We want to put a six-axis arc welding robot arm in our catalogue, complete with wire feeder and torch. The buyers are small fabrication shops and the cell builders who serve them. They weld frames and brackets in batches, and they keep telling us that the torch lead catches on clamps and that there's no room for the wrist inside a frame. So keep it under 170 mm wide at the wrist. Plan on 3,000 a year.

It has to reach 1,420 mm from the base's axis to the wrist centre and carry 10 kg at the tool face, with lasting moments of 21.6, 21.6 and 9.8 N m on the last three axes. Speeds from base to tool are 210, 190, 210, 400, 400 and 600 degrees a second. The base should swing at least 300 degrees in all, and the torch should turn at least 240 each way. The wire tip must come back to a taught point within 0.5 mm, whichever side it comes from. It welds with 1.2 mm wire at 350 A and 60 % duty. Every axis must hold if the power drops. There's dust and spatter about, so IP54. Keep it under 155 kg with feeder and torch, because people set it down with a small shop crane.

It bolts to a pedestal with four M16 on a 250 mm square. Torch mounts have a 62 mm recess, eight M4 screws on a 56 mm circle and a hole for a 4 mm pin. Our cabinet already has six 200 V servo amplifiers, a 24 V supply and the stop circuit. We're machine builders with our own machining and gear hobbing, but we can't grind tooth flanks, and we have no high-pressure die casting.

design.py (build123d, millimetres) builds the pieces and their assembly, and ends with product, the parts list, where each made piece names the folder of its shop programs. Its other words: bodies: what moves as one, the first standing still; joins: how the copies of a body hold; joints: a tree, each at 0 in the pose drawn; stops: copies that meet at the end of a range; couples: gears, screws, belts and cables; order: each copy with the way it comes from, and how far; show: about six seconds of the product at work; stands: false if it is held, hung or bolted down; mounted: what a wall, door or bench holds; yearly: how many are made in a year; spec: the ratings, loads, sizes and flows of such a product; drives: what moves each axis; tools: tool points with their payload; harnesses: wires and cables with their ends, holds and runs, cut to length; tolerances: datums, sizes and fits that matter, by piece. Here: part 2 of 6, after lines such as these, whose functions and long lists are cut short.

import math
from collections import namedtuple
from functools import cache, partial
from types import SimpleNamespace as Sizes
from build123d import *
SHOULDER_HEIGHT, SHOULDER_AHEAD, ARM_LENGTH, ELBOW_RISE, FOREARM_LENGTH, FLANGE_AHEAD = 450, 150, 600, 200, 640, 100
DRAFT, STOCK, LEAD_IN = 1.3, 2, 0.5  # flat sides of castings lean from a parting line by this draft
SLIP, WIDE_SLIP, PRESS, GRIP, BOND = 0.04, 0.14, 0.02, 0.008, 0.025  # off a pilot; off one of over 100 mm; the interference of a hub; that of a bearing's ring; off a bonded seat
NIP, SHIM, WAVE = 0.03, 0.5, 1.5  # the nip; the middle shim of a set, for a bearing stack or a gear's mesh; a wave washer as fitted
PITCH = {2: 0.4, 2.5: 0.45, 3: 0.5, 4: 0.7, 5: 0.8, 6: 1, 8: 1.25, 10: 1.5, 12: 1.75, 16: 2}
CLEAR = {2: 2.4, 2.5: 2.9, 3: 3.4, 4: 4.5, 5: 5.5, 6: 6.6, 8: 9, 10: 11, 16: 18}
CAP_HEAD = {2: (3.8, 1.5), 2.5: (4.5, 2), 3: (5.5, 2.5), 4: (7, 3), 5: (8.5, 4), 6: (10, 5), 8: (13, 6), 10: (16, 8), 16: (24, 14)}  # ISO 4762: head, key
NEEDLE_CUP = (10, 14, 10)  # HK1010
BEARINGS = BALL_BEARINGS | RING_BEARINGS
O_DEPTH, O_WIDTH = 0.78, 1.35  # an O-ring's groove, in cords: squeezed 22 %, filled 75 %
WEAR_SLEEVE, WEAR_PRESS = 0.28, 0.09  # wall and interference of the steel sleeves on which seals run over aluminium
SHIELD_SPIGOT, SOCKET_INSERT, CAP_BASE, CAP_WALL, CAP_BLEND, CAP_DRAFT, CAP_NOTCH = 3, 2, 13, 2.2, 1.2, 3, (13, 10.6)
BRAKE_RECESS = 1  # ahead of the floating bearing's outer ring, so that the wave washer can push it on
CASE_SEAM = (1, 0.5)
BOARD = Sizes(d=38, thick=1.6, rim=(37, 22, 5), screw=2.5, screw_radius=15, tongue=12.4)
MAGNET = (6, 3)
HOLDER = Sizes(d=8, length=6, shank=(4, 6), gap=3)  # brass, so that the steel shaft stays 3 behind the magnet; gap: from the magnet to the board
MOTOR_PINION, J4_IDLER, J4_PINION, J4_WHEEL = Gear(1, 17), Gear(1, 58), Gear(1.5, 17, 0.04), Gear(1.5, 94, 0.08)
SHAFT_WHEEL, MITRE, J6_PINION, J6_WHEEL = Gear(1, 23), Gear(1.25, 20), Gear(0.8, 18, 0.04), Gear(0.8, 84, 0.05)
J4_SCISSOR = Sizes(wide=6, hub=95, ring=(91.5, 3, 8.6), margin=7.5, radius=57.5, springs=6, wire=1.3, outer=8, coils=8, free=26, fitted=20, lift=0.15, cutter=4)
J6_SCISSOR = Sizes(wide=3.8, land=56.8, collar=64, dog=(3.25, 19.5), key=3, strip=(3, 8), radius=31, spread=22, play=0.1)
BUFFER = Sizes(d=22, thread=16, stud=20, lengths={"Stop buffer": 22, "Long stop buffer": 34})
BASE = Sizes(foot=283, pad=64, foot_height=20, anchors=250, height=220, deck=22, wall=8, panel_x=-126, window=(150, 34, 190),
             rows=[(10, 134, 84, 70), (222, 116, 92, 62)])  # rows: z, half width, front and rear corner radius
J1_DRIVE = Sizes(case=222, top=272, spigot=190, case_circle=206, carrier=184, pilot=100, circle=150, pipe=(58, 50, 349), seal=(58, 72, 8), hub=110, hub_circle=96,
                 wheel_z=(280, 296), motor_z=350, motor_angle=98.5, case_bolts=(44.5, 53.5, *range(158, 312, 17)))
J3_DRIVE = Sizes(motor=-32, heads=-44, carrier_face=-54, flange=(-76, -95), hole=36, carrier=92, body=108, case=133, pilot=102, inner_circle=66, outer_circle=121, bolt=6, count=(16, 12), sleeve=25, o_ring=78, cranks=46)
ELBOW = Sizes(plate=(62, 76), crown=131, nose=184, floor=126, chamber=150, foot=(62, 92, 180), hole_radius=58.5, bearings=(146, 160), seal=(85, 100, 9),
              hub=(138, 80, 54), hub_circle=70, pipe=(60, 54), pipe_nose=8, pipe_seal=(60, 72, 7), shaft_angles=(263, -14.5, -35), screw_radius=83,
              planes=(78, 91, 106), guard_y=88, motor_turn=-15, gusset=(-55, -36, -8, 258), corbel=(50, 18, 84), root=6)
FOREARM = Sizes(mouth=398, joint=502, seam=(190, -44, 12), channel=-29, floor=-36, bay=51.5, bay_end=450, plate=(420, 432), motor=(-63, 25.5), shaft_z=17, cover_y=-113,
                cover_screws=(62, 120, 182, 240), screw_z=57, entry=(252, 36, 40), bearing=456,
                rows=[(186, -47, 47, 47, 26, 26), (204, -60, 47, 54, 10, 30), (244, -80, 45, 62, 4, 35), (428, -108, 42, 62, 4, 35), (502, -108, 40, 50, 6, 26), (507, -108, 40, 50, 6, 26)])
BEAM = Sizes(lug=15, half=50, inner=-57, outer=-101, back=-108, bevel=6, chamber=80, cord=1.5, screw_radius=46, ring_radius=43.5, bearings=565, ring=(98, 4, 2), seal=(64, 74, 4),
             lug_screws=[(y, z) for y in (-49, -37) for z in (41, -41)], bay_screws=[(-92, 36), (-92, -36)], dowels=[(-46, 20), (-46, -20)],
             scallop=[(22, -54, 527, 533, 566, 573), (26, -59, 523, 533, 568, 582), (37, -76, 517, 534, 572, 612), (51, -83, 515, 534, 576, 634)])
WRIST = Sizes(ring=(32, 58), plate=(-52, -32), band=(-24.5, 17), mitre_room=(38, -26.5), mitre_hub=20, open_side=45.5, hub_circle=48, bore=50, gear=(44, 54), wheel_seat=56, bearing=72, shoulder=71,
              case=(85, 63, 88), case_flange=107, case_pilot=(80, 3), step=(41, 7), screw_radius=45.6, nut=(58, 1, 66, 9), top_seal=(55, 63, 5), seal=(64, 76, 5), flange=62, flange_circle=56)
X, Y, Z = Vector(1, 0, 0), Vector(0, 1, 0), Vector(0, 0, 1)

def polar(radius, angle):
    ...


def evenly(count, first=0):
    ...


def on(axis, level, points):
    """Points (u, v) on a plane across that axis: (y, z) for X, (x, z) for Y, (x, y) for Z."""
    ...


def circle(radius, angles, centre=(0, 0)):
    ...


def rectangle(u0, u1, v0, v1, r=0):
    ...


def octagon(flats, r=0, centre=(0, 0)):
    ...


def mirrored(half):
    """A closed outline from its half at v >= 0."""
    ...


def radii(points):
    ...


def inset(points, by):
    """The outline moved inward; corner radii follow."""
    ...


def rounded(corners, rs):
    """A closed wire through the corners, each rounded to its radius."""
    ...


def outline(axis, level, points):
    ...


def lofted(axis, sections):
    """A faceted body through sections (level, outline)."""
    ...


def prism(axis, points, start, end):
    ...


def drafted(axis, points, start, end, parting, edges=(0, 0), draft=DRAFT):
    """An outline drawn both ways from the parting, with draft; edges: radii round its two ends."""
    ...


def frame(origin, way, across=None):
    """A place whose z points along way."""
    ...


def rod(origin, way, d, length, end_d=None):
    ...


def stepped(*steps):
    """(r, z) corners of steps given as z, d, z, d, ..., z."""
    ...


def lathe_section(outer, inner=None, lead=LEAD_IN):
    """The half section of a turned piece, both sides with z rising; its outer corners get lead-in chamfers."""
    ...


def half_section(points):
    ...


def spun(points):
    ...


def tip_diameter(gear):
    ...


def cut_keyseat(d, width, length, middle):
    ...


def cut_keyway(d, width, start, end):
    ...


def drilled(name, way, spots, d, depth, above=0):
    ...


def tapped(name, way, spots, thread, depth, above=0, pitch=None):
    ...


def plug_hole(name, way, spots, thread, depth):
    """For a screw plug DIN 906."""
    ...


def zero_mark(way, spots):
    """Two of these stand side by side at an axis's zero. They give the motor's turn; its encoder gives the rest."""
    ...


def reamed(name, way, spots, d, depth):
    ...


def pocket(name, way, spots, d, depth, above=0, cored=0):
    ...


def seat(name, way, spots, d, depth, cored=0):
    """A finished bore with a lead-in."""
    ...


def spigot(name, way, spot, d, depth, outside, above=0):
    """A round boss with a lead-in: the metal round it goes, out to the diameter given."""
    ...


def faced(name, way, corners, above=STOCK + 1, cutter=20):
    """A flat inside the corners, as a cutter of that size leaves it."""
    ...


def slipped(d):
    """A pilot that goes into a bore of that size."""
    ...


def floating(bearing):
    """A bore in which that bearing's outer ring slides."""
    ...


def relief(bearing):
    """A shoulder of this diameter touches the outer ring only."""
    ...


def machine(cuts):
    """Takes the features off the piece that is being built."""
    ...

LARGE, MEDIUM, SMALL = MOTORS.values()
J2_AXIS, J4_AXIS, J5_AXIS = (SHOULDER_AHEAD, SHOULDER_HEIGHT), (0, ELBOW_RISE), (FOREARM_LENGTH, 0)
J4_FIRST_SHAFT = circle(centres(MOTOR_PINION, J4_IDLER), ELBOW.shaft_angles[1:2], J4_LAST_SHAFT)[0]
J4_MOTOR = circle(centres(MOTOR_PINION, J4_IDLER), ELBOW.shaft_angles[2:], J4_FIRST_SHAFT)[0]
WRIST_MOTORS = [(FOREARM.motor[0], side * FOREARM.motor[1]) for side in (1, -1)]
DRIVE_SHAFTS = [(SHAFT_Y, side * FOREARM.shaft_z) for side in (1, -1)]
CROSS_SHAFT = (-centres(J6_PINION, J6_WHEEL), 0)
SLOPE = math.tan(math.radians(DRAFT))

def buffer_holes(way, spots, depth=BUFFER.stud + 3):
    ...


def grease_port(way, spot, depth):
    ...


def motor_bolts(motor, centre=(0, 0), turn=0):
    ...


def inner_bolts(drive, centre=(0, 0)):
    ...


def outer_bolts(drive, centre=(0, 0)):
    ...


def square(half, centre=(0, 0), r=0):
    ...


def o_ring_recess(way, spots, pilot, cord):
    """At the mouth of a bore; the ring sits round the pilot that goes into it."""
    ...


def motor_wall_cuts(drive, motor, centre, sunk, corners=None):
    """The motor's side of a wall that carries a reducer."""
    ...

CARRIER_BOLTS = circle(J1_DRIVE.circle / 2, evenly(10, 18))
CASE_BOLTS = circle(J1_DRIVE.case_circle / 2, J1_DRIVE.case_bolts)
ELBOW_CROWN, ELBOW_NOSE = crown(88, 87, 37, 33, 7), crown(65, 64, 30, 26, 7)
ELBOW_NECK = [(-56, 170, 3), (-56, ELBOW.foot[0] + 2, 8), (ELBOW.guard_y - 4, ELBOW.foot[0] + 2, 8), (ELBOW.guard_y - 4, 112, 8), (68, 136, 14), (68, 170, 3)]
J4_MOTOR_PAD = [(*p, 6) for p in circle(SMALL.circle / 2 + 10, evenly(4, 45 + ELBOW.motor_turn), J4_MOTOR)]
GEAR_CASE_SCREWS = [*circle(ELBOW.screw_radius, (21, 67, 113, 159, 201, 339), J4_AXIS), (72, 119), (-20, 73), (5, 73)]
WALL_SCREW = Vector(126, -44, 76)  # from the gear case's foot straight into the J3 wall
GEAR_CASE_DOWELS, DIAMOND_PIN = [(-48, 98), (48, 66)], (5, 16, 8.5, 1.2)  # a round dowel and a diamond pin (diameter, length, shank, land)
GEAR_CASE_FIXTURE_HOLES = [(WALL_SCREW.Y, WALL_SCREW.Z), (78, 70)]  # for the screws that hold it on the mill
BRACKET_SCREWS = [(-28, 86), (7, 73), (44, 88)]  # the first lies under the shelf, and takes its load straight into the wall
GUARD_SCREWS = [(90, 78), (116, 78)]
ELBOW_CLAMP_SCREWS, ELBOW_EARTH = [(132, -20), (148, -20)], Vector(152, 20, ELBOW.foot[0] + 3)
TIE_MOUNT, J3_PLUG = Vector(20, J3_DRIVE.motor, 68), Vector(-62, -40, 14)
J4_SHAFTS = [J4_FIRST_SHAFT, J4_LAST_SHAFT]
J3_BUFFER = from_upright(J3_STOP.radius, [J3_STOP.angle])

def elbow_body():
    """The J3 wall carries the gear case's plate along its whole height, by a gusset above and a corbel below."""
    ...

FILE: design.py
ELBOW_CUTS = [  # seats and holes
    faced("gear case face", X, on(X, ELBOW.plate[1], rectangle(-118, 120, 25, 320)), cutter=50),
    seat("shaft bearings", X, on(X, ELBOW.plate[1], J4_SHAFTS), BEARINGS["6900"][1] - GRIP, 7),
    pocket("bearing reliefs", X, on(X, ELBOW.plate[1] - 7, J4_SHAFTS), 16, 1.5),
    seat("J4 motor pilot", X, on(X, ELBOW.plate[1], [J4_MOTOR]), SMALL.pilot, 17),
    seat("pipe seal", X, on(X, ELBOW.plate[1], [J4_AXIS]), ELBOW.pipe_seal[1], 9),
    pocket("pipe way", X, on(X, ELBOW.plate[1] - 9, [J4_AXIS]), ELBOW.pipe[0] + 3, 8),
    reamed("dowels", X, on(X, ELBOW.plate[1], GEAR_CASE_DOWELS), 5, 8),
    drilled("gear case screws", X, on(X, ELBOW.plate[1], GEAR_CASE_SCREWS), CLEAR[6], 17),
    tapped("wall screw", X, on(X, ELBOW.plate[1], GEAR_CASE_FIXTURE_HOLES[:1]), 8, 23),
    pocket("J4 motor seat", -X, on(X, ELBOW.plate[0], [J4_MOTOR]), SMALL.circle + 14, 0, STOCK + 1, SMALL.pilot - 2),
    pocket("screw seats", -X, on(X, ELBOW.plate[0], GEAR_CASE_SCREWS), 13, 0, ELBOW.plate[0] - ELBOW.corbel[0] + 1),
    tapped("J4 motor screws", -X, on(X, ELBOW.plate[0], motor_bolts(SMALL, J4_MOTOR, ELBOW.motor_turn)), 4, 8),
    zero_mark(-X, [Vector(-63, -44, 0)]),
    *grease_port(-X, J3_PLUG, 25),
    o_ring_recess(-X, on(X, ELBOW.plate[0], [J4_MOTOR]), SMALL.pilot, SMALL.cord),
    faced("carrier face", -Y, on(Y, J3_DRIVE.carrier_face, rectangle(-80, 56, -82, 125)), 6),
    seat("carrier pilot", -Y, on(Y, J3_DRIVE.carrier_face, [(0, 0)]), J3_DRIVE.hole, 11),
    drilled("carrier bolts", -Y, on(Y, J3_DRIVE.carrier_face, inner_bolts(J3_DRIVE)), CLEAR[6], 11),
    tapped("J3 motor screws", -Y, on(Y, J3_DRIVE.carrier_face, motor_bolts(MEDIUM)), 6, 22),
    pocket("buffer seat", -Y, on(Y, J3_DRIVE.carrier_face, J3_BUFFER), BUFFER.d + 2, 0, 6),
    buffer_holes(-Y, on(Y, J3_DRIVE.carrier_face, J3_BUFFER)),
    tapped("feeder bracket", -Y, on(Y, J3_DRIVE.carrier_face, BRACKET_SCREWS), 8, 16),
    *motor_wall_cuts(J3_DRIVE, MEDIUM, (0, 0), 6, rectangle(-80, MEDIUM.square / 2 + 2, -82, 125)),
    tapped("tie mount", Y, [TIE_MOUNT], 4, 8),
]


def make_elbow_housing():
    with BuildPart() as elbow:
        add(elbow_body())
        machine(ELBOW_CUTS)
    return elbow.part


def gear_case_body():
    back, (bottom, top, toe) = ELBOW.plate[1] - STOCK, ELBOW.foot
    foot = rectangle(-58, ELBOW.guard_y + 2, bottom - 1, top, 6)
    with BuildPart() as case:
        add(lofted(X, [(back, ELBOW_CROWN), (ELBOW.crown, inset(ELBOW_CROWN, 1.5)), (ELBOW.nose - 5, ELBOW_NOSE), (ELBOW.nose + STOCK, inset(ELBOW_NOSE, 0.3))]))
        add(lofted(X, [(back, ELBOW_NECK), (ELBOW.crown + 3, inset(ELBOW_NECK, 1.5)), (ELBOW.crown + 14, inset(ELBOW_NECK, 9))]))
        add(drafted(X, foot, back, toe, back) & prism(Z, [(0, -70), (toe - 40, -70), (toe - 1, -32, 8), (toe - 1, 56, 8), (toe - 44, 100), (0, 100)], 40, 110))
        add(drafted(X, J4_MOTOR_PAD, back, 96, back, (0, 3)))
        add(drafted(X, rectangle(-TOP_PAD[0], TOP_PAD[0], GEAR_CASE_TOP - 18, GEAR_CASE_TOP + STOCK + 1, 2), back, TOP_PAD[1], back, (0, 1.2)))
        add(drafted(X, rectangle(74, 91, ELBOW_RISE + 6, ELBOW_RISE + 34, 6), back, 132, back, (0, 5)))  # oil gauge boss
    return case.part


def gear_case_rooms():
    start, floor = ELBOW.plate[1] - 5, ELBOW.floor - STOCK
    around = lambda centre, d, end: rod(on(X, start, [centre])[0], X, d, end - start)
    return [around(J4_AXIS, ELBOW.chamber, floor + STOCK), around(J4_AXIS, 88, ELBOW.nose + 5), around(J4_MOTOR, 26, 90),
            *(around(shaft, tip_diameter(J4_IDLER) + 6, floor) for shaft in J4_SHAFTS)]


GEAR_CASE_TOP, TOP_PAD = ELBOW_RISE + 90, (33, 135)  # the raised pad for equipment: half width, front
TOP_HOLES = [(x, y) for x in (84, 125) for y in (-25, 25)]
TOP_PLUG, OIL_GAUGE, SIDE_PLUG = (119, 0), (116, ELBOW_RISE + 20), (90, ELBOW_RISE - 14)
DRAIN_PLUG = Vector(108, round(J4_FIRST_SHAFT[0]), ELBOW.foot[0] + 3)
GEAR_CASE_CUTS = [
    faced("joint face", -X, on(X, ELBOW.plate[1], rectangle(-118, 120, 25, 320)), cutter=50),
    pocket("bearing bosses", -X, on(X, ELBOW.floor, J4_SHAFTS), 34, 0, STOCK + 1),
    seat("shaft bearings", -X, on(X, ELBOW.floor, J4_SHAFTS), BEARINGS["6900"][1] - GRIP, 7),
    pocket("bearing reliefs", -X, on(X, ELBOW.floor + 7, J4_SHAFTS), 16, 1.5),
    seat("rear bearing", -X, on(X, ELBOW.floor, [J4_AXIS]), BEARINGS["71816"][1] - GRIP, ELBOW.bearings[0] + 10 - ELBOW.floor, 88),
    reamed("dowels", -X, on(X, ELBOW.plate[1], GEAR_CASE_DOWELS), 5, 9),
    tapped("housing screws", -X, on(X, ELBOW.plate[1], GEAR_CASE_SCREWS), 6, 18),
    drilled("wall screw and fixture holes", -X, on(X, ELBOW.plate[1], GEAR_CASE_FIXTURE_HOLES), CLEAR[8], 100),
    pocket("wall screw well", X, [WALL_SCREW], 14, 0, 50),
    faced("nose", X, on(X, ELBOW.nose, square(78, J4_AXIS))),
    seat("front bearing", X, on(X, ELBOW.nose, [J4_AXIS]), BEARINGS["71816"][1] - GRIP, ELBOW.nose - ELBOW.bearings[1], 88),
    pocket("shoulder", X, on(X, ELBOW.bearings[1], [J4_AXIS]), 93, 5, cored=88),
    tapped("equipment holes", X, on(X, ELBOW.nose, circle(ELBOW.hole_radius, evenly(8), J4_AXIS)), 4, 7),
    faced("top pad", Z, on(Z, GEAR_CASE_TOP, rectangle(55, 150, -55, 55)), 4),
    tapped("equipment holes", Z, on(Z, GEAR_CASE_TOP, TOP_HOLES), 5, 7),
    plug_hole("oil plug", Z, on(Z, GEAR_CASE_TOP, [TOP_PLUG]), 10, 18),
    faced("guard face", Y, on(Y, ELBOW.guard_y - 1, rectangle(55, 165, 45, 106)), 4),
    tapped("guard screws", Y, on(Y, ELBOW.guard_y - 1, GUARD_SCREWS), 5, 9),
    faced("cable clamp pad", -Z, on(Z, ELBOW.foot[0] + 3, rectangle(60, 196, -80, -6)), 4),
    faced("earth pad", -Z, on(Z, ELBOW.foot[0] + 3, rectangle(120, 172, -36, 52)), 4),
    tapped("cable clamp and earth screws", -Z, [*on(Z, ELBOW.foot[0] + 3, ELBOW_CLAMP_SCREWS), ELBOW_EARTH], 5, 11),
    pocket("drain plug seat", -Z, [DRAIN_PLUG], 16, 0, 5),
    plug_hole("drain plug", -Z, [DRAIN_PLUG], 10, 13),
    pocket("gauge seat", Y, on(Y, 88, [OIL_GAUGE]), 22, 0, 4),
    tapped("oil gauge", Y, on(Y, 88, [OIL_GAUGE]), 16, 20, pitch=1.5),
    pocket("plug seat", Y, on(Y, 85.5, [SIDE_PLUG]), 16, 0, 3),
    plug_hole("side plug", Y, on(Y, 85.5, [SIDE_PLUG]), 10, 15),
]


def make_gear_case():
    with BuildPart() as case:
        add(gear_case_body())
        add(gear_case_rooms(), mode=Mode.SUBTRACT)
        machine(GEAR_CASE_CUTS)
    return case.part


# ================================================================ forearm
SEAM_ALONG = Vector(*polar(1, -FOREARM.seam[2]))
SEAM_OUT = SEAM_ALONG.cross(Z)
SEAM = Plane(FOREARM.seam[:2], SEAM_ALONG, SEAM_OUT)  # the motor cover lies on it; its y is up
COVER_OUTLINE = mirrored([(294, 46, 8), (243, 61.5, 20), (55, 61.5, 20), (14, 40, 10)])
COVER_OPENING = mirrored([(266, 42, 6), (251, FOREARM.bay, 6), (64, FOREARM.bay, 10), (24, 32, 8)])
COVER_SCREWS = [(u, side * FOREARM.screw_z) for u in FOREARM.cover_screws for side in (1, -1)]
HUB_SCREWS, HUB_DOWEL = circle(ELBOW.hub_circle / 2, evenly(12, 15)), circle(ELBOW.hub_circle / 2, [90])  # the pilot centres the J4 wheel, one dowel clocks it, and the screws' friction drives
PLATE_SCREWS = [(sum(FOREARM.plate) / 2, z) for _, z in WRIST_MOTORS]
PLATE_DOWELS, PULL_DOWEL = [(sum(FOREARM.plate) / 2, z) for z in (38, -38)], (6, 16, 10)  # they set both wrist meshes; diameter, length, how far it goes into the plate
CHANNEL_SCREWS = [(x, side * z) for x, z in ((412, 56), (466, 46)) for side in (1, -1)]  # they blank the holes for a cable guide
GUIDE = Sizes(x=(335, 375), bore=38, flare=53, foot=FOREARM.floor + 7.5, y=4, rise=10)  # the rear end of the torch's hose turns in it, and is aimed upward
GUIDE_AT = Pos(sum(GUIDE.x) / 2, GUIDE.y, 0) * Rot(0, 90 - GUIDE.rise, 0)
GUIDE_SCREWS = [(GUIDE.x[0] + 13, 0), (GUIDE.x[1] - 13, 0)]
BAY_SCREW_SEAT = FOREARM.bay_end + 1
FOREARM_PAD, ENTRY_AT = Vector(214, 49, 0), Vector(FOREARM.entry[0], FOREARM.floor + 2.5, 0)


def on_seam(points, height=0):
    return [SEAM.from_local_coords((p[0], p[1], height)) for p in points]


def forearm_section(row, less=0):
    _, gear, free, high, gear_bevel, bevel = row
    return inset(mirrored([(free, 0), (free - high * SLOPE, high - bevel, 7), (free - bevel, high, 7), (gear + gear_bevel + 1, high, 2), (gear + high * SLOPE, high - gear_bevel, 2), (gear, 0)]), less)


def forearm_body():
    start, d, _ = ELBOW.hub
    opening = [(FOREARM.mouth - 3, 70), (FOREARM.mouth, FOREARM.channel, 8), (FOREARM.joint + 10, FOREARM.channel), (FOREARM.joint + 10, 70)]
    beyond_seam = [tuple(p)[:2] for p in on_seam([(-40, 0), (340, 0)], STOCK) + on_seam([(340, 0), (-40, 0)], 90)]
    with BuildPart() as forearm:
        add(lofted(X, [(row[0], forearm_section(row)) for row in FOREARM.rows]))
        add(drafted(Z, rectangle(start, FOREARM.joint + STOCK + 1.3, -130, 70), -70, 70, 0), mode=Mode.INTERSECT)
        add([lofted(Z, [(z, inset(cut, -abs(z) * SLOPE)) for z in (-70, 0, 70)]) for cut in (opening, beyond_seam)], mode=Mode.SUBTRACT)
        add(spun([(0, start - STOCK - 1), (d / 2 + 5, start - STOCK + 0.5), (d / 2 + 5, FOREARM.rows[0][0] + 2), (0, FOREARM.rows[0][0] + 2)]).moved(frame(Vector(), X)))
        add(drafted(Z, rectangle(FOREARM_PAD.X - 14, FOREARM_PAD.X + 14, 40, FOREARM_PAD.Y, 2), -7, 7, 0, (1, 1)))  # carries the zero mark
    return forearm.part


def forearm_rooms():  # the motor bay
    wall, tunnel = 5, []
    for x, _, free, high, _, bevel in [(200, 0, 47, 48, 0, 28), *FOREARM.rows[2:4]]:
        side = [(free - wall, high - bevel - 2, 5), (free - bevel - 2, high - wall, 5), (FOREARM.floor + 16, high - wall, 5), (FOREARM.floor + 7.5, high - 16, 5)]
        tunnel.append((min(x, FOREARM.mouth + 4), mirrored(side)))
    bay = Solid.extrude(Face(rounded(on_seam(COVER_OPENING, 12), radii(COVER_OPENING))), SEAM_OUT * -100) & prism(Z, rectangle(180, FOREARM.bay_end, -140, FOREARM.floor - 1), -70, 70)
    return [lofted(X, tunnel), rod(X * (ELBOW.hub[0] - 8), X, ELBOW.hub[2], 80), bay]


FOREARM_CUTS = [
    pocket("hub end", -X, [X * ELBOW.hub[0]], 96, 0, STOCK + 2, 50),
    spigot("bearing seat", -X, X * ELBOW.hub[0], ELBOW.hub[1] + GRIP, ELBOW.bearings[1] + 10 - ELBOW.hub[0], 122),
    spigot("seal land", -X, X * (ELBOW.bearings[1] + 10), ELBOW.seal[0] - 2 * WEAR_SLEEVE, FOREARM.rows[0][0] - ELBOW.bearings[1] - 10, 127),
    seat("pipe seat", -X, [X * ELBOW.hub[0]], ELBOW.pipe[0], ELBOW.pipe_nose + 1, 50),
    reamed("wheel dowel", -X, on(X, ELBOW.hub[0], HUB_DOWEL), 5, 9),
    tapped("wheel screws", -X, on(X, ELBOW.hub[0], HUB_SCREWS), 5, 15),
    faced("beam face", X, on(X, FOREARM.joint, rectangle(-125, -12, -68, 68)), 5),
    seat("shaft bearings", X, on(X, FOREARM.joint, DRIVE_SHAFTS), floating("6800"), FOREARM.joint - FOREARM.bearing + WAVE),
    drilled("shaft ways", X, on(X, FOREARM.bearing - WAVE, DRIVE_SHAFTS), 13, 9),
    tapped("lug screws", X, on(X, FOREARM.joint, BEAM.lug_screws), 6, 15),
    drilled("bay screws", X, on(X, FOREARM.joint, BEAM.bay_screws), CLEAR[6], FOREARM.joint - FOREARM.bay_end + 1),
    *(faced("bay screw seat", -Y, on(Y, y + 6, rectangle(BAY_SCREW_SEAT - 16, BAY_SCREW_SEAT, z - 9, z + 9)), 18, 6) for y, z in BEAM.bay_screws),
    reamed("dowels", X, on(X, FOREARM.joint, BEAM.dowels), 6, 9),
    faced("motor plate seat", -Y, on(Y, FOREARM.floor, rectangle(FOREARM.plate[0] - 22, FOREARM.plate[1] + 7, -FOREARM.bay + 0.5, FOREARM.bay - 0.5)), 3, 12),
    pocket("cable entry, seat", -Y, [Vector(FOREARM.entry[0], FOREARM.floor, 0)], FOREARM.entry[1] + 10, 0, 2),
    pocket("cable entry", -Y, [Vector(FOREARM.entry[0], FOREARM.floor, 0)], FOREARM.entry[1], 11),
    pocket("guide screw seats", -Y, on(Y, FOREARM.floor - 0.5, GUIDE_SCREWS), 10, 0, 2),
    drilled("guide screws", -Y, on(Y, FOREARM.floor - 0.5, GUIDE_SCREWS), CLEAR[4], 9),
    zero_mark(Y, [FOREARM_PAD]),
    pocket("channel screw seats", Y, on(Y, FOREARM.floor + 4, CHANNEL_SCREWS), 8, 0, 4),
    tapped("channel screws", Y, on(Y, FOREARM.floor + 4, CHANNEL_SCREWS), 4, 8),
    pocket("screw and dowel seats", Y, on(Y, FOREARM.floor + 4, PLATE_SCREWS + PLATE_DOWELS), 10, 0, 3),
    reamed("motor plate dowels", Y, on(Y, FOREARM.floor + 4, PLATE_DOWELS), PULL_DOWEL[0], 6),
    drilled("motor plate screws", Y, on(Y, FOREARM.floor + 4, PLATE_SCREWS), CLEAR[5], 6),
    faced("cover face", SEAM_OUT, on_seam(rectangle(-5, 345, -76, 76)), 5),
    tapped("cover screws", SEAM_OUT, on_seam(COVER_SCREWS), 4, 9),
]


def make_forearm():
    with BuildPart() as forearm:
        add(forearm_body())
        add(forearm_rooms(), mode=Mode.SUBTRACT)
        machine(FOREARM_CUTS)
    return forearm.part


def cover_roof(points, less=0):
    """Corners on the motor cover's outer face, which is parallel to the forearm; in the seam's frame."""
    rise = lambda u: (FOREARM.seam[1] + u * SEAM_ALONG.Y - FOREARM.cover_y - less) / -SEAM_OUT.Y
    return rounded([Vector(p[0], p[1], rise(p[0])) for p in points], radii(points))


def motor_cover_body():
    roof = mirrored([(290, 42, 7), (243, 54, 20), (104, 48, 20), (70, 28, 10)])
    return Solid.make_loft([outline(Z, -STOCK, inset(COVER_OUTLINE, -0.4)), outline(Z, 3, COVER_OUTLINE), cover_roof(roof)], ruled=True)


def motor_cover_rooms():
    roof = mirrored([(262, 39, 5), (243, 47, 6), (104, 44, 10), (74, 25, 8)])
    return [Solid.make_loft([outline(Z, -STOCK - 1, COVER_OPENING), cover_roof(roof, 4)], ruled=True)]


MOTOR_COVER_CUTS = [
    faced("joint face", -Z, on(Z, 0, rectangle(-15, 325, -90, 90)), cutter=50),
    drilled("screws", -Z, on(Z, 0, COVER_SCREWS), CLEAR[4], 7),
    pocket("screw pockets", Z, on(Z, 5, COVER_SCREWS), 8, 0, 36),
]


def make_motor_cover():
    with BuildPart() as cover:
        add(motor_cover_body())
        add(motor_cover_rooms(), mode=Mode.SUBTRACT)
        machine(MOTOR_COVER_CUTS)
    return cover.part


# ================================================================ side beam and wrist
GEAR_COVER_SCREWS = [p for p in circle(BEAM.screw_radius, evenly(8, 22.5)) if p[0] > -40]  # none over the pinions
SEAL_RING_SCREWS = circle(BEAM.ring_radius, evenly(6, 30))
RING_GEAR_SCREWS = circle(WRIST.hub_circle / 2, evenly(8, 22.5))
BUSH = Sizes(seat=WRIST.top_seal[0] + 1.5, length=5, press=0.08, collar=(60, 2), end=WRIST.gear[0] - 9)  # the top seal traps its collar in a recess of this diameter and depth
J6_CASE_SCREWS = circle(WRIST.screw_radius, [a + b for a in evenly(4) for b in (30, 60)])
J5_SHOULDER_Y = BEAM.inner - BEAM.ring[2]
J5_BEARING_Y = J5_SHOULDER_Y - BEARINGS["RA6008"][2]
PINION_SEAT = BEAM.bearings + 2 * BEARINGS["7200B"][2]  # where the hypoid pinions' bearings end
BEAM_MARKS, WRIST_MARKS = [zero_mark(Z, [Vector(FOREARM_LENGTH, -64, BEAM.half)])], [zero_mark(Z, [Vector(0, -46, 50)])]


def about_j5(points):
    return [(FOREARM_LENGTH + p[0], *p[1:]) for p in points]


def scallop(side):
    """It hollows the beam's inner face, above and below the band that holds the drive shafts."""
    mouth = BEAM.inner + 7
    return lofted(Z, [(side * z, [(x0, mouth), (x1, floor, 6), (x2, floor, 10), (x3, mouth)]) for z, floor, x0, x1, x2, x3 in BEAM.scallop])

def side_beam_body():
    """It carries on the forearm's section; only a lug on its inner side stands out."""
    half, start, lean = BEAM.half, FOREARM.joint - STOCK - 1.5, BEAM.half * SLOPE
    section = lambda y: mirrored([(y, 0), (y - lean, half, 2), (BEAM.back + BEAM.bevel + 1, half, 2), (BEAM.back + lean, half - BEAM.bevel, 2), (BEAM.back, 0)])
    nose = lambda *tail: about_j5(mirrored([(half + 0.5, 0), (half, 21, 8), (21, half, 8), *tail]))
    between = lambda x0, x1, y0, y1: drafted(Z, rectangle(x0, x1, y0, y1), -60, 60, 0)
    with BuildPart() as beam:
        add(prism(X, section(BEAM.inner - 0.5), start - 2, FOREARM_LENGTH + 60) & prism(Y, nose((-150, half), (-150, 0)), -120, -40) & between(start, 710, -130, -20))
        add([scallop(1), scallop(-1)], mode=Mode.SUBTRACT)
        add(prism(X, section(FOREARM.channel), start - 2, start + 30) & between(start, FOREARM.joint + BEAM.lug + STOCK + 1, -80, -20))
        add(prism(Y, nose((-21, half, 8), (-half, 21, 8), (-half - 0.5, 0)), -70, -40) & between(560, 710, BEAM.inner - 6, BEAM.inner + STOCK + 1))
    return beam.part


GEAR_COVER_RECESS = about_j5(mirrored([(66, 66), (-6, 66), (-BEAM.half - 1, 21)]))
SIDE_BEAM_CUTS = [  # its bores
    faced("forearm face", -X, on(X, FOREARM.joint, rectangle(-125, -12, -68, 68)), 5),
    seat("pinion bearings", -X, on(X, FOREARM.joint, DRIVE_SHAFTS), BEARINGS["7200B"][1] - GRIP, PINION_SEAT - FOREARM.joint),
    pocket("bearing reliefs", -X, on(X, PINION_SEAT, DRIVE_SHAFTS), 24, 1.5),
    drilled("pinion ways", -X, on(X, PINION_SEAT + 1.5, DRIVE_SHAFTS), 16, 29),
    drilled("lug screws", -X, on(X, FOREARM.joint, BEAM.lug_screws), CLEAR[6], BEAM.lug + 3),
    tapped("bay screws", -X, on(X, FOREARM.joint, BEAM.bay_screws), 6, 16),
    reamed("dowels", -X, on(X, FOREARM.joint, BEAM.dowels), 6, 9),
    faced("cover face", -Y, on(Y, BEAM.outer, GEAR_COVER_RECESS), 8, 16),
    seat("gear chamber", -Y, on(Y, BEAM.outer, [J5_AXIS]), BEAM.chamber, J5_BEARING_Y - 2 - BEAM.outer),
    o_ring_recess(-Y, on(Y, BEAM.outer, [J5_AXIS]), BEAM.chamber, BEAM.cord),
    tapped("cover screws", -Y, on(Y, BEAM.outer, about_j5(GEAR_COVER_SCREWS)), 4, 9),
    faced("lug face", Y, on(Y, BEAM.inner, rectangle(FOREARM.joint + BEAM.lug, FOREARM.joint + 45, -68, 68)), 30),
    faced("wrist face", Y, on(Y, BEAM.inner, rectangle(FOREARM_LENGTH - 80, FOREARM_LENGTH + 66, -66, 66)), 5),
    seat("J5 bearing", Y, on(Y, BEAM.inner, [J5_AXIS]), BEARINGS["RA6008"][1] - GRIP, BEAM.inner - J5_BEARING_Y),
    pocket("shoulder", Y, on(Y, J5_BEARING_Y, [J5_AXIS]), WRIST.shoulder, 3),
    tapped("seal ring screws", Y, on(Y, BEAM.inner, about_j5(SEAL_RING_SCREWS)), 3, 7),
]


def make_side_beam():
    with BuildPart() as beam:
        add(side_beam_body())
        machine(SIDE_BEAM_CUTS + BEAM_MARKS)
    return beam.part


WRIST_GAUGE, WRIST_PLUGS = polar(24, 100), circle(27, (10, 180, 270))
# Along -y from the wrist's centre. Two shims carry the J6 ring gear's thrust to its bearing in the cover, and keep the gear clear of the cover's pilot.
J6_RING_SEAT = (86, 94)
J6_RING_JOURNAL = J6_RING_SEAT[1] + 2 * SHIM
PILOT_END, COVER_SEAT = J6_RING_JOURNAL + BEAM.outer, 3  # of the gear cover, from its joint face; where its screws and its gauge bear


def gear_cover_body():
    depth = BEAM.outer - BEAM.back
    with BuildPart() as cover:
        add(lofted(Z, [(-STOCK, octagon(2 * BEAM.half, 8)), (COVER_SEAT, octagon(2 * BEAM.half - 0.4, 8)), (depth, octagon(2 * BEAM.half - 12, 8))]))
        add(rod(Z * -1, -Z, BEAM.chamber + 5, STOCK - 1 - PILOT_END, BEAM.chamber + 4))
    return cover.part


GEAR_COVER_CUTS = [
    pocket("pilot end", -Z, [Z * PILOT_END], 122, 0, STOCK + 2),
    spigot("pilot", -Z, Z * PILOT_END, BEAM.chamber - SLIP, -PILOT_END, 122),
    seat("bearing", -Z, [Z * PILOT_END], BEARINGS["698"][1] - GRIP, BEARINGS["698"][2]),
    pocket("bearing relief", -Z, [Z * (PILOT_END + BEARINGS["698"][2])], relief("698"), 1.5),
    drilled("screws", -Z, on(Z, 0, GEAR_COVER_SCREWS), CLEAR[4], COVER_SEAT + 2),
    pocket("screw seats", Z, on(Z, COVER_SEAT, GEAR_COVER_SCREWS), 8, 0, 5),
    pocket("gauge seat", Z, on(Z, COVER_SEAT, [WRIST_GAUGE]), 22, 0, 5),
    tapped("oil gauge", Z, on(Z, COVER_SEAT, [WRIST_GAUGE]), 16, 13.5, pitch=1.5),
    pocket("plug seats", Z, on(Z, COVER_SEAT + 1, WRIST_PLUGS), 14, 0, 4),
    plug_hole("oil plugs", Z, on(Z, COVER_SEAT + 1, WRIST_PLUGS), 10, 13.5),
]


def make_gear_cover():
    with BuildPart() as cover:
        add(gear_cover_body())
        machine(GEAR_COVER_CUTS)
    return cover.part


WRIST_SCREWS = [(x, side * z) for x, z in ((-38, 26), (-19, 44), (-4, 44), (10, 44)) for side in (1, -1)]
WRIST_SEAM = -40
CLAMP_RING_FOOT = WRIST.ring[1] - WRIST.case_pilot[1]
# The J5 ring gear seats on the hub's end, on the shim that sets its mesh. Through a second shim it nips the bearing's inner ring, lightly, so that it stays flat.
RING_GEAR_NIP = 0.02
HUB_END = J5_BEARING_Y + RING_GEAR_NIP
CROSS_BEARINGS = (WRIST.mitre_hub, WRIST.gear[0] - 2 - NEEDLE_CUP[2])  # where the cross shaft's ball bearing and its needle bearing begin


def wrist_housing_body():
    (top, bottom), face, parting = WRIST.ring, WRIST.plate[1], WRIST.plate[0] - STOCK
    plate = mirrored([(bottom - 2, 48, 4), (20, 50, 20), (-22, 50, 8), (-51, 22, 8)])
    ring = mirrored([(WRIST.open_side, 22, 14), (22, WRIST.open_side, 14), (parting, WRIST.open_side + 2.3)])
    with BuildPart() as housing:
        add([drafted(Y, plate, parting, WRIST_SEAM, parting), drafted(Y, inset(plate, 1), parting, face, parting, (0, 1.5))])
        add(drafted(Y, rectangle(-51.5, top + 2, -WRIST.band[1], WRIST.band[1], 6), parting, WRIST.band[0], parting, (0, 3)))
        add(prism(X, ring, top - 8, bottom + 8) & drafted(Y, rectangle(top - 3.5, bottom + 3.5, -70, 70), parting, 60, parting))
        add(rod(Y * (face - 1), Y, WRIST.mitre_room[0] + 9, WRIST.mitre_room[1] + 4 - face, WRIST.mitre_room[0] + 8))
        for side in (1, -1):
            gusset = [(-24, face - 1), (top, face - 1), (top, -6), (top - 6, -8), (12, face + 9, 30)]
            add(prism(Z, gusset, side * 33 - 8, side * 33 + 8) & drafted(Y, rectangle(-40, 50, side * 33 - 4, side * 33 + 4), -40, 0, -40, draft=2))
        add(rod(Y * (parting + 1), -Y, BEAM.seal[0] + 6, parting + 1 - J5_BEARING_Y + STOCK, BEAM.seal[0] + 4))
    return housing.part


WRIST_CUTS = [  # its bores
    pocket("hub end", -Y, [Y * HUB_END], 74, 0, STOCK + 1),
    spigot("bearing seat", -Y, Y * HUB_END, BEARINGS["RA6008"][0] + GRIP, J5_SHOULDER_Y - HUB_END, 102),
    spigot("seal land", -Y, Y * J5_SHOULDER_Y, BEAM.seal[0] - 2 * WEAR_SLEEVE, WRIST.plate[0] - J5_SHOULDER_Y, 106),
    seat("mitre chamber", -Y, [Y * HUB_END], WRIST.mitre_room[0], WRIST.mitre_room[1] - HUB_END),
    tapped("ring gear screws", -Y, on(Y, HUB_END, RING_GEAR_SCREWS), 4, 10),
    pocket("screw seats", Y, on(Y, WRIST.plate[1] - 3, WRIST_SCREWS), 6.5, 0, 4),
    tapped("equipment holes", Y, on(Y, WRIST.plate[1] - 3, WRIST_SCREWS), 3, 7),
    faced("case face", X, on(X, WRIST.ring[1], square(68)), 5),
    seat("case pilot", X, [X * WRIST.ring[1]], *WRIST.case_pilot),
    pocket("wheel room", X, [X * CLAMP_RING_FOOT], WRIST.shoulder, CLAMP_RING_FOOT - WRIST.gear[0] + 2),
    pocket("pinion pocket", X, on(X, WRIST.ring[1], [CROSS_SHAFT]), tip_diameter(J6_PINION) + 1.5, WRIST.ring[1] - WRIST.gear[0] + 2),
    seat("top seal", X, [X * (WRIST.gear[0] - 2)], WRIST.top_seal[1], 7),
    pocket("bush collar", X, [X * BUSH.end], *BUSH.collar),
    pocket("sleeve way", X, [X * (BUSH.end - BUSH.collar[1])], BUSH.seat, BUSH.length),
    seat("needle bearing", X, on(X, WRIST.gear[0] - 2, [CROSS_SHAFT]), NEEDLE_CUP[1] - PRESS, NEEDLE_CUP[2]),
    drilled("cross shaft way", X, on(X, CROSS_BEARINGS[1], [CROSS_SHAFT]), 12, 9),
    tapped("case screws", X, on(X, WRIST.ring[1], J6_CASE_SCREWS), 3, 8),
    *(faced("step", -X, [(Rot(angle, 0, 0) * Pos(p)).position for p in on(X, WRIST.ring[0] - 2 + WRIST.step[1], rectangle(WRIST.step[0], WRIST.step[0] + 22, -27, 27))], WRIST.step[1] + 2) for angle in (45, -45)),
    seat("cross shaft bearing", -X, on(X, -52, [CROSS_SHAFT]), BEARINGS["688"][1] - GRIP, 52 + CROSS_BEARINGS[0] + BEARINGS["688"][2]),
]


def make_wrist_housing():
    with BuildPart() as housing:
        add(wrist_housing_body())
        machine(WRIST_CUTS + WRIST_MARKS)
    return housing.part


# ================================================================ servo motors: z = 0 on the mounting face, the shaft along +z, sockets on +x
def motor_levels(m):
    front_top = m.lip - m.seal[2] - 2
    case_back = -m.plate - m.case
    back, brake, (start, length) = case_back - m.shield, case_back + SHIELD_SPIGOT, m.stator
    front, rear, board = front_top - BEARINGS[m.front][2], brake - BEARINGS[m.rear][2], back - BOARD.rim[2]
    return Sizes(front_top=front_top, front=front, spigot=min(front, -m.plate - 3), case_back=case_back, back=back, brake=brake, rear=rear, floor=rear - WAVE, board=board,
                 tail=board + HOLDER.gap + HOLDER.length, stack=(-start - length * 0.86, -start - length * 0.14), socket=(-start - length + brake + m.brake[1]) / 2)


def tie_screws(m):
    return circle(m.tie_radius, evenly(4, 22.5))


def cap_screws(m):
    return circle(m.cap_radius, evenly(4, 67.5))


def brake_screws(m):
    return circle(m.brake_screw[1], evenly(3))


BOARD_SCREWS = circle(BOARD.screw_radius, (90, 270))


def motor_flange_body(m):
    z, half, nip = motor_levels(m), m.square / 2, m.nip
    corners = [p for u, v in ((1, 1), (-1, 1), (-1, -1), (1, -1)) for p in [(u * half, v * (half - nip), 2), (u * (half - nip), v * half, 2)][::u * v]]
    with BuildPart() as flange:
        add(drafted(Z, corners, -m.plate - 1, 1, -m.plate / 2))
        add(rod(Vector(), Z, m.pilot + 3, m.lip + 1, m.pilot + 2.6))
        add(rod(Z * -m.plate, -Z, m.bore + 3, -m.plate - z.spigot + 1, m.bore + 2.6))
    return flange.part


def motor_flange_cuts(m):
    z, wide = motor_levels(m), m.square * 1.42 + 4
    return [
        pocket("pilot end", Z, [Z * m.lip], m.pilot + 6, 0, 2),
        spigot("pilot", Z, Z * m.lip, slipped(m.pilot), m.lip, wide),
        seat("shaft seal", Z, [Z * m.lip], m.seal[1], m.seal[2]),
        drilled("mounting holes", Z, on(Z, 0, motor_bolts(m)), CLEAR[m.bolt], m.plate + 1),
        pocket("spigot end", -Z, [Z * z.spigot], m.bore + 6, 0, 2),
        spigot("case spigot", -Z, Z * z.spigot, slipped(m.bore), -m.plate - z.spigot, wide),
        seat("front bearing", -Z, [Z * z.spigot], BEARINGS[m.front][1] - GRIP, z.front_top - z.spigot),
        pocket("shaft way", -Z, [Z * z.front_top], m.seal[1] - 3, 3),
        tapped("tie screws", -Z, on(Z, -m.plate, tie_screws(m)), m.tie, m.tie_length - m.case - m.shield + m.tie + 0.5 + 1.5 * PITCH[m.tie]),
    ]


def make_motor_flange(m):
    with BuildPart() as flange:
        add(motor_flange_body(m))
        machine(motor_flange_cuts(m))
    return flange.part


def motor_case_section(m):
    """Registers at both ends; the stator's seat ends at a land."""
    z = motor_levels(m)
    inner = stepped(z.case_back, m.bore, z.brake + 1, m.bore - 1, z.stack[0] - 3, m.bore - 3, z.stack[0], m.bore - 1, z.spigot - 1, m.bore, -m.plate)
    return lathe_section(stepped(z.case_back, m.flat * 1.1 + 1, -m.plate), inner)


TIE_CHANNEL = {2.5: 3.1, 4: 4.8, 5: 5.8}  # ISO 273 coarse, as the channels are extruded


def motor_case_cuts(m):
    return [tapped("socket", X, on(X, m.flat / 2, [(0, motor_levels(m).socket)]), m.socket, (m.flat - m.bore) / 2 + 2 * PITCH[m.socket] + 2)]


def make_motor_case(m):
    """A length of eight-sided extrusion, bored."""
    with BuildPart() as case:
        with BuildSketch(Plane.XY.offset(-m.plate)):
            Polygon(*[p[:2] for p in octagon(m.flat)], align=None)
            with Locations(tie_screws(m)):
                Circle(TIE_CHANNEL[m.tie] / 2, mode=Mode.SUBTRACT)
        extrude(amount=-m.case)
        revolve(half_section(motor_case_section(m)), Axis.Z, mode=Mode.INTERSECT)
        machine(motor_case_cuts(m))
        for level in m.seams:
            extrude(Face(outline(Z, -level, octagon(m.flat + 4)), [outline(Z, -level, octagon(m.flat - 2 * CASE_SEAM[1]))]), CASE_SEAM[0], dir=Z, mode=Mode.SUBTRACT)
    return case.part


def motor_shield_body(m):
    z = motor_levels(m)
    with BuildPart() as shield:
        add(drafted(Z, octagon(m.flat, 2), z.back - 1, z.case_back + 1, z.back + m.shield / 2))
        add(rod(Z * z.case_back, Z, m.bore + 3, SHIELD_SPIGOT + 1, m.bore + 2.6))
        add(rod(Z * z.back, -Z, BOARD.rim[0] + 3, BOARD.rim[2] + 1, BOARD.rim[0] + 2.6))
        add(rod(Z * (z.board - 1), Z, BOARD.rim[1] - 2, z.floor - z.board - 2, BOARD.rim[1] - 3), mode=Mode.SUBTRACT)
    return shield.part


def motor_shield_cuts(m):
    z, wide, rim = motor_levels(m), m.flat * 1.09 + 14, motor_levels(m).board
    thread = m.brake_screw[0]
    return [
        pocket("spigot end", Z, [Z * z.brake], m.bore + 6, 0, 2),
        spigot("case spigot", Z, Z * z.brake, slipped(m.bore), SHIELD_SPIGOT, wide),
        seat("rear bearing", Z, [Z * z.brake], floating(m.rear), z.brake - z.floor),
        pocket("shaft way", Z, [Z * z.floor], HOLDER.d + 4, 3),
        drilled("tie screws", Z, on(Z, z.case_back, tie_screws(m)), CLEAR[m.tie], m.shield),
        drilled("brake screws", Z, on(Z, z.brake, brake_screws(m)), CLEAR[thread], m.shield + SHIELD_SPIGOT),
        pocket("rim end", -Z, [Z * rim], BOARD.rim[0] + 6, 0, 2),
        spigot("board rim", -Z, Z * rim, BOARD.rim[0], BOARD.rim[2], wide),
        pocket("magnet room", -Z, [Z * rim], BOARD.rim[1], z.floor - 2 - rim),
        pocket("tie heads", -Z, on(Z, z.back, tie_screws(m)), CAP_HEAD[m.tie][0] + 0.5, m.tie + 0.5),
        pocket("brake screw heads", -Z, on(Z, z.back, brake_screws(m)), CAP_HEAD[thread][0] + 0.5, thread + 0.5, BOARD.rim[2]),
        tapped("cap screws", -Z, on(Z, z.back, cap_screws(m)), m.cap_screw, cap_screw_length(m) - CAP_BASE + 1.5 * PITCH[m.cap_screw]),
        tapped("board screws", -Z, on(Z, rim, BOARD_SCREWS), BOARD.screw, 4.2),
    ]


def cap_screw_length(m):
    return 18 if m is SMALL else 20


def make_motor_shield(m):
    with BuildPart() as shield:
        add(motor_shield_body(m))
        machine(motor_shield_cuts(m))
    return shield.part


def motor_shaft_section(m):
    z, rear = motor_levels(m), BEARINGS[m.rear][0] + GRIP
    outer, (d, length) = stepped(z.tail, rear, z.brake, m.brake_seat, -sum(m.stator) - 2, m.rotor_seat, z.front, BEARINGS[m.front][0] + GRIP, m.lip + 1, m.shaft + PRESS, m.reach), HOLDER.shank
    return lathe_section(outer, [*stepped(z.tail, d + 0.05, z.tail + length + 1), (0, z.tail + length + 1), (0, m.reach)], 0.4)


HOLDER_SECTION = lathe_section(stepped(-HOLDER.length, HOLDER.d, 0, HOLDER.shank[0], HOLDER.shank[1]),
                               [*stepped(-HOLDER.length, MAGNET[0] + 0.05, MAGNET[1] - HOLDER.length), (0, MAGNET[1] - HOLDER.length), (0, HOLDER.shank[1])], 0.2)


def turned(section):
    revolve(half_section(section), Axis.Z)


def motor_shaft_cuts(m):
    return [tapped("draw bolt", Z, [Z * m.reach], m.draw_bolt[0], m.draw_bolt[2] + 2)] if m.draw_bolt else []


def make_motor_shaft(m):
    with BuildPart() as shaft:
        turned(motor_shaft_section(m))
        cut_keyseat(m.shaft, *m.key)
        machine(motor_shaft_cuts(m))
    return shaft.part


def motor_cap_body(m, less=0):
    """The encoder cap from its rim along +z; less gives the room inside it."""
    across, high = m.hump
    with BuildPart() as cap:
        add(drafted(Z, inset(octagon(m.flat, 4), less), -less, CAP_BASE - less, 0, (0, CAP_BLEND), CAP_DRAFT))
        for flats, r, top in [(across + 18, 8, CAP_BASE + 8)] * (m is LARGE) + [(across, 5, high)]:
            step = cap.faces().sort_by(Axis.Z)[-1].center().Z
            add(drafted(Z, inset(octagon(flats, r), less), 5, top - less, CAP_BASE, (0, CAP_BLEND if less else 2.5), CAP_DRAFT))
            if not less:
                fillet(cap.faces().filter_by(Plane.XY).filter_by_position(Axis.Z, step - 0.1, step + 0.1)[0].inner_wires()[0].edges(), CAP_BLEND)
        if m is not SMALL and not less:  # a pair of ribs on each of the hump's slanted sides
            ribs = [drafted(Z, rectangle(across / 2 - 2.1, across / 2 + 5, v - 1, v + 1, 0.7), CAP_BASE - 1, high - 7, CAP_BASE, draft=0.6) for v in (-6, 6)]
            with PolarLocations(0, 4, 45):
                add(ribs)
            if m is MEDIUM:  # the large cap's ribs stand on its tier's blend
                fillet(cap.edges(Select.NEW), CAP_WALL / 2)
    return cap.part


def make_motor_cap(m):
    screws, hole = [(u, -v) for u, v in cap_screws(m)], CLEAR[m.cap_screw]
    with BuildPart() as cap:
        add(motor_cap_body(m))
        add(motor_cap_body(m, CAP_WALL) - [rod(Vector(u, v, -3), Z, hole + 3.4, CAP_BASE + 3, hole + 4) for u, v in screws], mode=Mode.SUBTRACT)
        add([rod(Vector(u, v, -1), Z, hole + 0.4, CAP_BASE + 1.01, hole) for u, v in screws], mode=Mode.SUBTRACT)
        add(drafted(Z, rectangle(m.flat / 2 - 7, m.flat / 2 + 5, -CAP_NOTCH[0] / 2 - 0.2, CAP_NOTCH[0] / 2 + 0.2), -1, CAP_NOTCH[1], 0, draft=1), mode=Mode.SUBTRACT)
        if m is not SMALL:  # label recess
            add(drafted(Z, rectangle(-m.hump[0] * 0.3, m.hump[0] * 0.3, -m.hump[0] * 0.05, m.hump[0] * 0.25, 2), m.hump[1] - 0.5, m.hump[1] + 1, m.hump[1]), mode=Mode.SUBTRACT)
    return cap.part


def board_reach(m):
    return m.flat / 2 - 0.5


def encoder_mouth(m):
    """Where the plug goes on and which way it comes off, seen from the cap's rim and its flat side."""
    return (Vector(6.5, 0, CAP_BASE + 4), Z) if m is SMALL else (Vector(12, 0, CAP_NOTCH[1] / 2), X)


def make_encoder_socket(m):
    """Soldered to the board's tongue; its sealing block is clamped in the cap's notch, and earths the shell on the motor."""
    (mouth, way), (wide, high), rim = encoder_mouth(m), CAP_NOTCH, BOARD.rim[2]
    with BuildPart() as socket:
        add([prism(Z, rectangle(-6.5, 0.2, -wide / 2, wide / 2), 0, high), prism(Z, rectangle(0.2, 12 if m is SMALL else 3, -8, 8, 1), -2, high + 2)])
        add(rod(mouth, -way, 8 if m is SMALL else 12, 10))
        add(prism(Z, rectangle(-7, -0.5, -wide, wide), rim, rim + BOARD.thick), mode=Mode.SUBTRACT)
    return socket.part


def make_encoder_board(m):
    """The socket carries the tongue's end; the angle sensor is under the middle."""
    with BuildPart() as board:
        with BuildSketch():
            Circle(BOARD.d / 2)
            Rectangle(board_reach(m), BOARD.tongue, align=(Align.MIN, Align.CENTER))
            with Locations(BOARD_SCREWS):
                Circle(1.35, mode=Mode.SUBTRACT)
        extrude(amount=BOARD.thick)
    return board.part


def make_stator(m):
    (start, length), (low, high) = m.stator, motor_levels(m).stack
    with BuildPart() as stator:
        turned(lathe_section(stepped(-start - length, m.bore - 5, low, m.bore - 1 + m.shrink, high, m.bore - 5, -start), stepped(-start - length, m.rotor + 4, low, m.rotor + 1, high, m.rotor + 4, -start)))
    return stator.part


def make_rotor(m):
    low, high = motor_levels(m).stack
    return make_sleeve(m.rotor_seat + 0.04, m.rotor, high - low, low)


def make_sleeve(bore, outside, length, start=0):
    with BuildPart() as sleeve:
        turned(lathe_section(stepped(start, outside, start + length), stepped(start, bore, start + length), 0.3))
    return sleeve.part


def brake_cuts(m):
    return [tapped("screws", -Z, on(Z, motor_levels(m).brake, brake_screws(m)), m.brake_screw[0], m.brake[1] * 0.42)]


def make_brake(m):
    (d, length), z = m.brake, motor_levels(m).brake
    with BuildPart() as brake:
        turned(lathe_section(stepped(z, d, z + length), stepped(z, BEARINGS[m.rear][1] + 1, z + BRAKE_RECESS, relief(m.rear), z + length * 0.68, d * 0.82, z + length * 0.88, m.brake_seat + 6, z + length)))
        machine(brake_cuts(m))
    return brake.part


def make_brake_disc(m):
    (d, length), z = m.brake, motor_levels(m).brake
    with BuildPart() as disc:
        turned(lathe_section(stepped(z + length * 0.5, m.brake_seat + 4, z + length * 0.68 + 0.1, d * 0.78, z + length * 0.88 - 0.1, m.brake_seat + 4, z + length),
                             stepped(z + length * 0.5, m.brake_seat - PRESS, z + length), 0))
    return disc.part


# The plug, the socket's size across, the height of its mouth and its reach. Those of J5 and J6 lie in the forearm's closed bay.
POWER_PLUGS = {"Large": ("M17 6", 26, 17, 20), "Medium": ("M17 6", 26, 17, 20), "Sealed": ("M12 power 6", 16, 10.5, 12), "Small": ("Micro-Fit 2x3", 13, 6, 8)}


def make_power_socket(m, kind):
    """Angled socket; z out of the case, the mouth toward +x."""
    wall, (_, across, high, reach) = (m.flat - m.bore) / 2, POWER_PLUGS[kind]
    with BuildPart() as socket:
        add([rod(Vector(), -Z, m.socket, wall - 0.5), rod(Vector(), -Z, m.socket * 0.8, wall + SOCKET_INSERT)])
        add(prism(Z, square(across / 2, r=2), 0, high + across * 0.4))
        add(rod(Z * high, X, across * 0.7, reach))
    return socket.part


# ================================================================ cycloidal reducers, bought
def race(d, z, width=8):
    """The groove in which one ring of a bearing runs on the other."""
    return [(d / 2, z - width / 2), (d / 2 - width * 0.3, z - width * 0.1), (d / 2 - width * 0.3, z + width * 0.1), (d / 2, z + width / 2)]


def cut_o_ring_groove(bore, face, way):
    """For a 2 mm cord, in the face at that z whose metal lies toward way."""
    add(spun(rectangle(slipped(bore) / 2, bore / 2 + 2 * O_WIDTH, *sorted((face, face + way * 2 * O_DEPTH)))), mode=Mode.SUBTRACT)


def raced(d, start, end, levels, width=8):
    return [(d / 2, start), *(p for z in levels for p in race(d, z, width)), (d / 2, end)]


J1_BEARING_LEVELS = (BASE.height + 12, J1_DRIVE.top - 12)
J1_HUB_SCREWS = circle(J1_DRIVE.hub_circle / 2, evenly(6, 30))
J1_CASE_CUTS = [tapped("turret bolts", Z, on(Z, J1_DRIVE.top, CASE_BOLTS), 8, 18)]
J1_CARRIER_CUTS = [tapped("base bolts", -Z, on(Z, BASE.height, CARRIER_BOLTS), 10, 21)]
J1_INPUT_CUTS = [tapped("wheel screws", Z, on(Z, J1_DRIVE.wheel_z[0] + 2, J1_HUB_SCREWS), 6, 10)]


def make_j1_reducer_case():
    d = J1_DRIVE
    with BuildPart() as case:
        turned(lathe_section(stepped(BASE.height + 2, d.case, d.top, slipped(d.spigot), d.top + 4), raced(d.carrier, BASE.height + 2, d.top - 1.5, J1_BEARING_LEVELS) + stepped(d.top - 1.5, d.hub + 1, d.top + 4)))
        cut_o_ring_groove(d.spigot, d.top, -1)
        machine(J1_CASE_CUTS)
    return case.part


def make_j1_reducer_carrier():
    d, low = J1_DRIVE, BASE.height
    with BuildPart() as carrier:
        turned(lathe_section(stepped(low - 6, d.pilot - SLIP, low) + raced(d.carrier - 0.1, low, d.top - 2, J1_BEARING_LEVELS), stepped(low - 6, d.pipe[0], low + 10, 64, low + 26, 80, d.top - 2)))
        machine(J1_CARRIER_CUTS)
    return carrier.part


def make_j1_reducer_input():
    low, top = BASE.height + 26.1, J1_DRIVE.wheel_z[0] + 2
    with BuildPart() as gear:
        turned(lathe_section(stepped(low, 79.9, top - 10, J1_DRIVE.hub - SLIP, top), stepped(low, 62, top)))
        machine(J1_INPUT_CUTS)
    return gear.part


def reducer_levels(d):
    """Along the shaft from the motor's mounting face."""
    face, start, end = (d.motor - y for y in (d.carrier_face, *d.flange))
    return face, start, end, (face + 12, end - 8)


def crank_bores(d):
    """The grease passes along the three cranks, and inward through the room of the discs."""
    return circle(d.cranks / 2, evenly(3))


def make_reducer_case(d):
    face, start, end, races = reducer_levels(d)
    with BuildPart() as case:
        turned(lathe_section(stepped(face + 3, d.body, start, d.case, end, slipped(d.pilot), end + 6), raced(d.carrier, face + 3, end, races, 7) + stepped(end, d.sleeve - 7.9, end + 6), 0.8))
        cut_o_ring_groove(d.pilot, end, -1)
        machine([drilled("arm bolts", -Z, on(Z, start, outer_bolts(d)), CLEAR[d.bolt], end - start + 1), drilled("grease ways", Z, on(Z, end + 6, crank_bores(d)), d.bolt, 7)])
    return case.part


def carrier_cuts(d):
    return [tapped("wall bolts", -Z, on(Z, reducer_levels(d)[0], inner_bolts(d)), d.bolt, 2 * d.bolt + 2)]


def make_reducer_carrier(d):
    face, _, end, races = reducer_levels(d)
    with BuildPart() as carrier:
        turned(lathe_section(stepped(face - 4, d.hole - SLIP, face) + raced(d.carrier - 0.1, face, end - 1, races, 7), stepped(face - 4, d.sleeve + 2, end - 12, d.sleeve + 0.1, end - 1)))
        cut_o_ring_groove(d.o_ring, face, 1)
        machine([*carrier_cuts(d), drilled("crank bores", Z, on(Z, end - 1, crank_bores(d)), d.bolt, end - face - 12)])
        add([rod(Z * (face + 16), Vector(*p).normalized(), d.bolt - 1, d.cranks / 2) for p in crank_bores(d)], mode=Mode.SUBTRACT)
    return carrier.part


def draw_bolt_seat(m):
    return m.reach + m.draw_bolt[1] - m.draw_bolt[2]


def make_reducer_input(d, m):
    """It is pressed on the keyed shaft, and its draw bolt holds it against the shaft's end."""
    start, end, bolt = m.lip + 4, reducer_levels(d)[2], m.draw_bolt[0]
    with BuildPart() as gear:
        turned(lathe_section(stepped(start, d.sleeve, end - 0.1, d.sleeve - 8, end + 5), stepped(start, m.shaft, m.reach, CLEAR[bolt], draw_bolt_seat(m), CAP_HEAD[bolt][0] + 1.5, end + 5), 0.3))
        cut_keyway(m.shaft, m.key[0], start - 1, m.reach)
    return gear.part


PIPE_PRESS = 0.07  # it hangs by this, and keeps the grease in
PIPE_SECTION = lathe_section(stepped(BASE.height - 10, 63, BASE.height - 6, J1_DRIVE.pipe[0] + PIPE_PRESS, BASE.height + 10, J1_DRIVE.pipe[0], J1_DRIVE.pipe[2]),
                             stepped(BASE.height - 10, J1_DRIVE.pipe[1], J1_DRIVE.pipe[2]), 1)
LINER = Sizes(wall=2, collar=3, press=0.3, draft=0.6, lip=1.4)


def liner_section(start, end, pipe_bore):
    """The moulded liner of a cable pipe, pressed in from start up to its collar; both mouths are rounded, so that no cable meets an edge."""
    slope, mouth, r = math.tan(math.radians(LINER.draft)), start - LINER.collar, (pipe_bore + LINER.press) / 2
    far = r - (end - start) * slope
    return [(r - LINER.wall + LINER.collar * slope, mouth, LINER.collar), (r + LINER.collar, mouth), (r + LINER.collar - 0.1, start), (r, start), (far, end, 0.3), (far - LINER.wall, end, LINER.lip)]


J1_LINER_SECTION = liner_section(BASE.height - 10, J1_DRIVE.pipe[2], J1_DRIVE.pipe[1])


def make_turned(section, cuts=()):
    with BuildPart() as piece:
        turned(section)
        machine(cuts)
    return piece.part


# ================================================================ spur gears and their shafts
# keyway: bore, width, from, to; keyseats: each diameter, width, length, middle; ground: the diameters that are ground after hardening
Toothed = namedtuple("Toothed", "section gear face keyway keyseats cuts ground", defaults=(None, (), (), ()))


def bored_wheel(gear, bore, key, width, hub=(0, 0)):
    outer = stepped(-hub[1], hub[0], 0, tip_diameter(gear), width) if hub[1] else stepped(0, tip_diameter(gear), width)
    return Toothed(lathe_section(outer, stepped(-hub[1], bore, width), 0.3), gear, (0, width), (bore, key, -hub[1], width), ground=(bore,))


def j4_shaft(gear, plane, width, wheel_plane):
    """The wheel sits keyed against the pinion's shoulder. The far journal slides into its bearing, deep in the case, and is bonded with retaining compound."""
    start, end, seat, journal, bonded = ELBOW.plate[1] - 7, ELBOW.floor + 7, 14 + PRESS, BEARINGS["6900"][0] + GRIP, BEARINGS["6900"][0] - BOND
    outer = stepped(start, journal, start + 6, 12, wheel_plane, seat, wheel_plane + 10, 14.3, plane, tip_diameter(gear), plane + width, 12, end - 6, bonded, end)
    return Toothed(lathe_section(outer, lead=0.3), gear, (plane, plane + width), keyseats=[(14, 3, 8, wheel_plane + 5)], ground=(journal, seat, bonded))


def take_up(pinion, wheel):
    """The angle by which a scissor half stands off its wheel, to meet the pinion's other flank."""
    return math.degrees((pinion.thinned + wheel.thinned) / (wheel.module * wheel.teeth))


def spring_pockets(way, shift, turn=0):
    """Half of each spring's room; shift: along the spring, so that only one of its ends bears here."""
    s, floor = J4_SCISSOR, J4_FACE[0] - way.Z * (J4_SCISSOR.outer / 2 + 0.1)
    wide, long = (s.outer + s.cutter) / 2, (s.fitted + s.lift) / 2
    corners = on(Z, floor, rectangle(s.radius - wide, s.radius + wide, shift - long, shift + long))
    return [faced("spring pocket", way, [p.rotate(Axis.Z, angle) for p in corners], s.outer / 2 + 0.2, s.cutter) for angle in evenly(s.springs, turn)]


def c_spring_arc():
    """Its centre, and the angles of its ends. Only its tips rest on the flange's land, at the dog and the key; the rest stands off, free to bend."""
    s = J6_SCISSOR
    dog, key = s.dog[1], -math.degrees(s.key / s.land)
    gap, (along, aside) = (dog + key) / 2, polar((s.land + s.strip[0]) / 2, (dog - key) / 2)
    half = math.degrees(math.asin(aside / s.radius))
    return Vector(polar(along - polar(s.radius, half)[0], gap)), (gap + half, gap - half + 360)
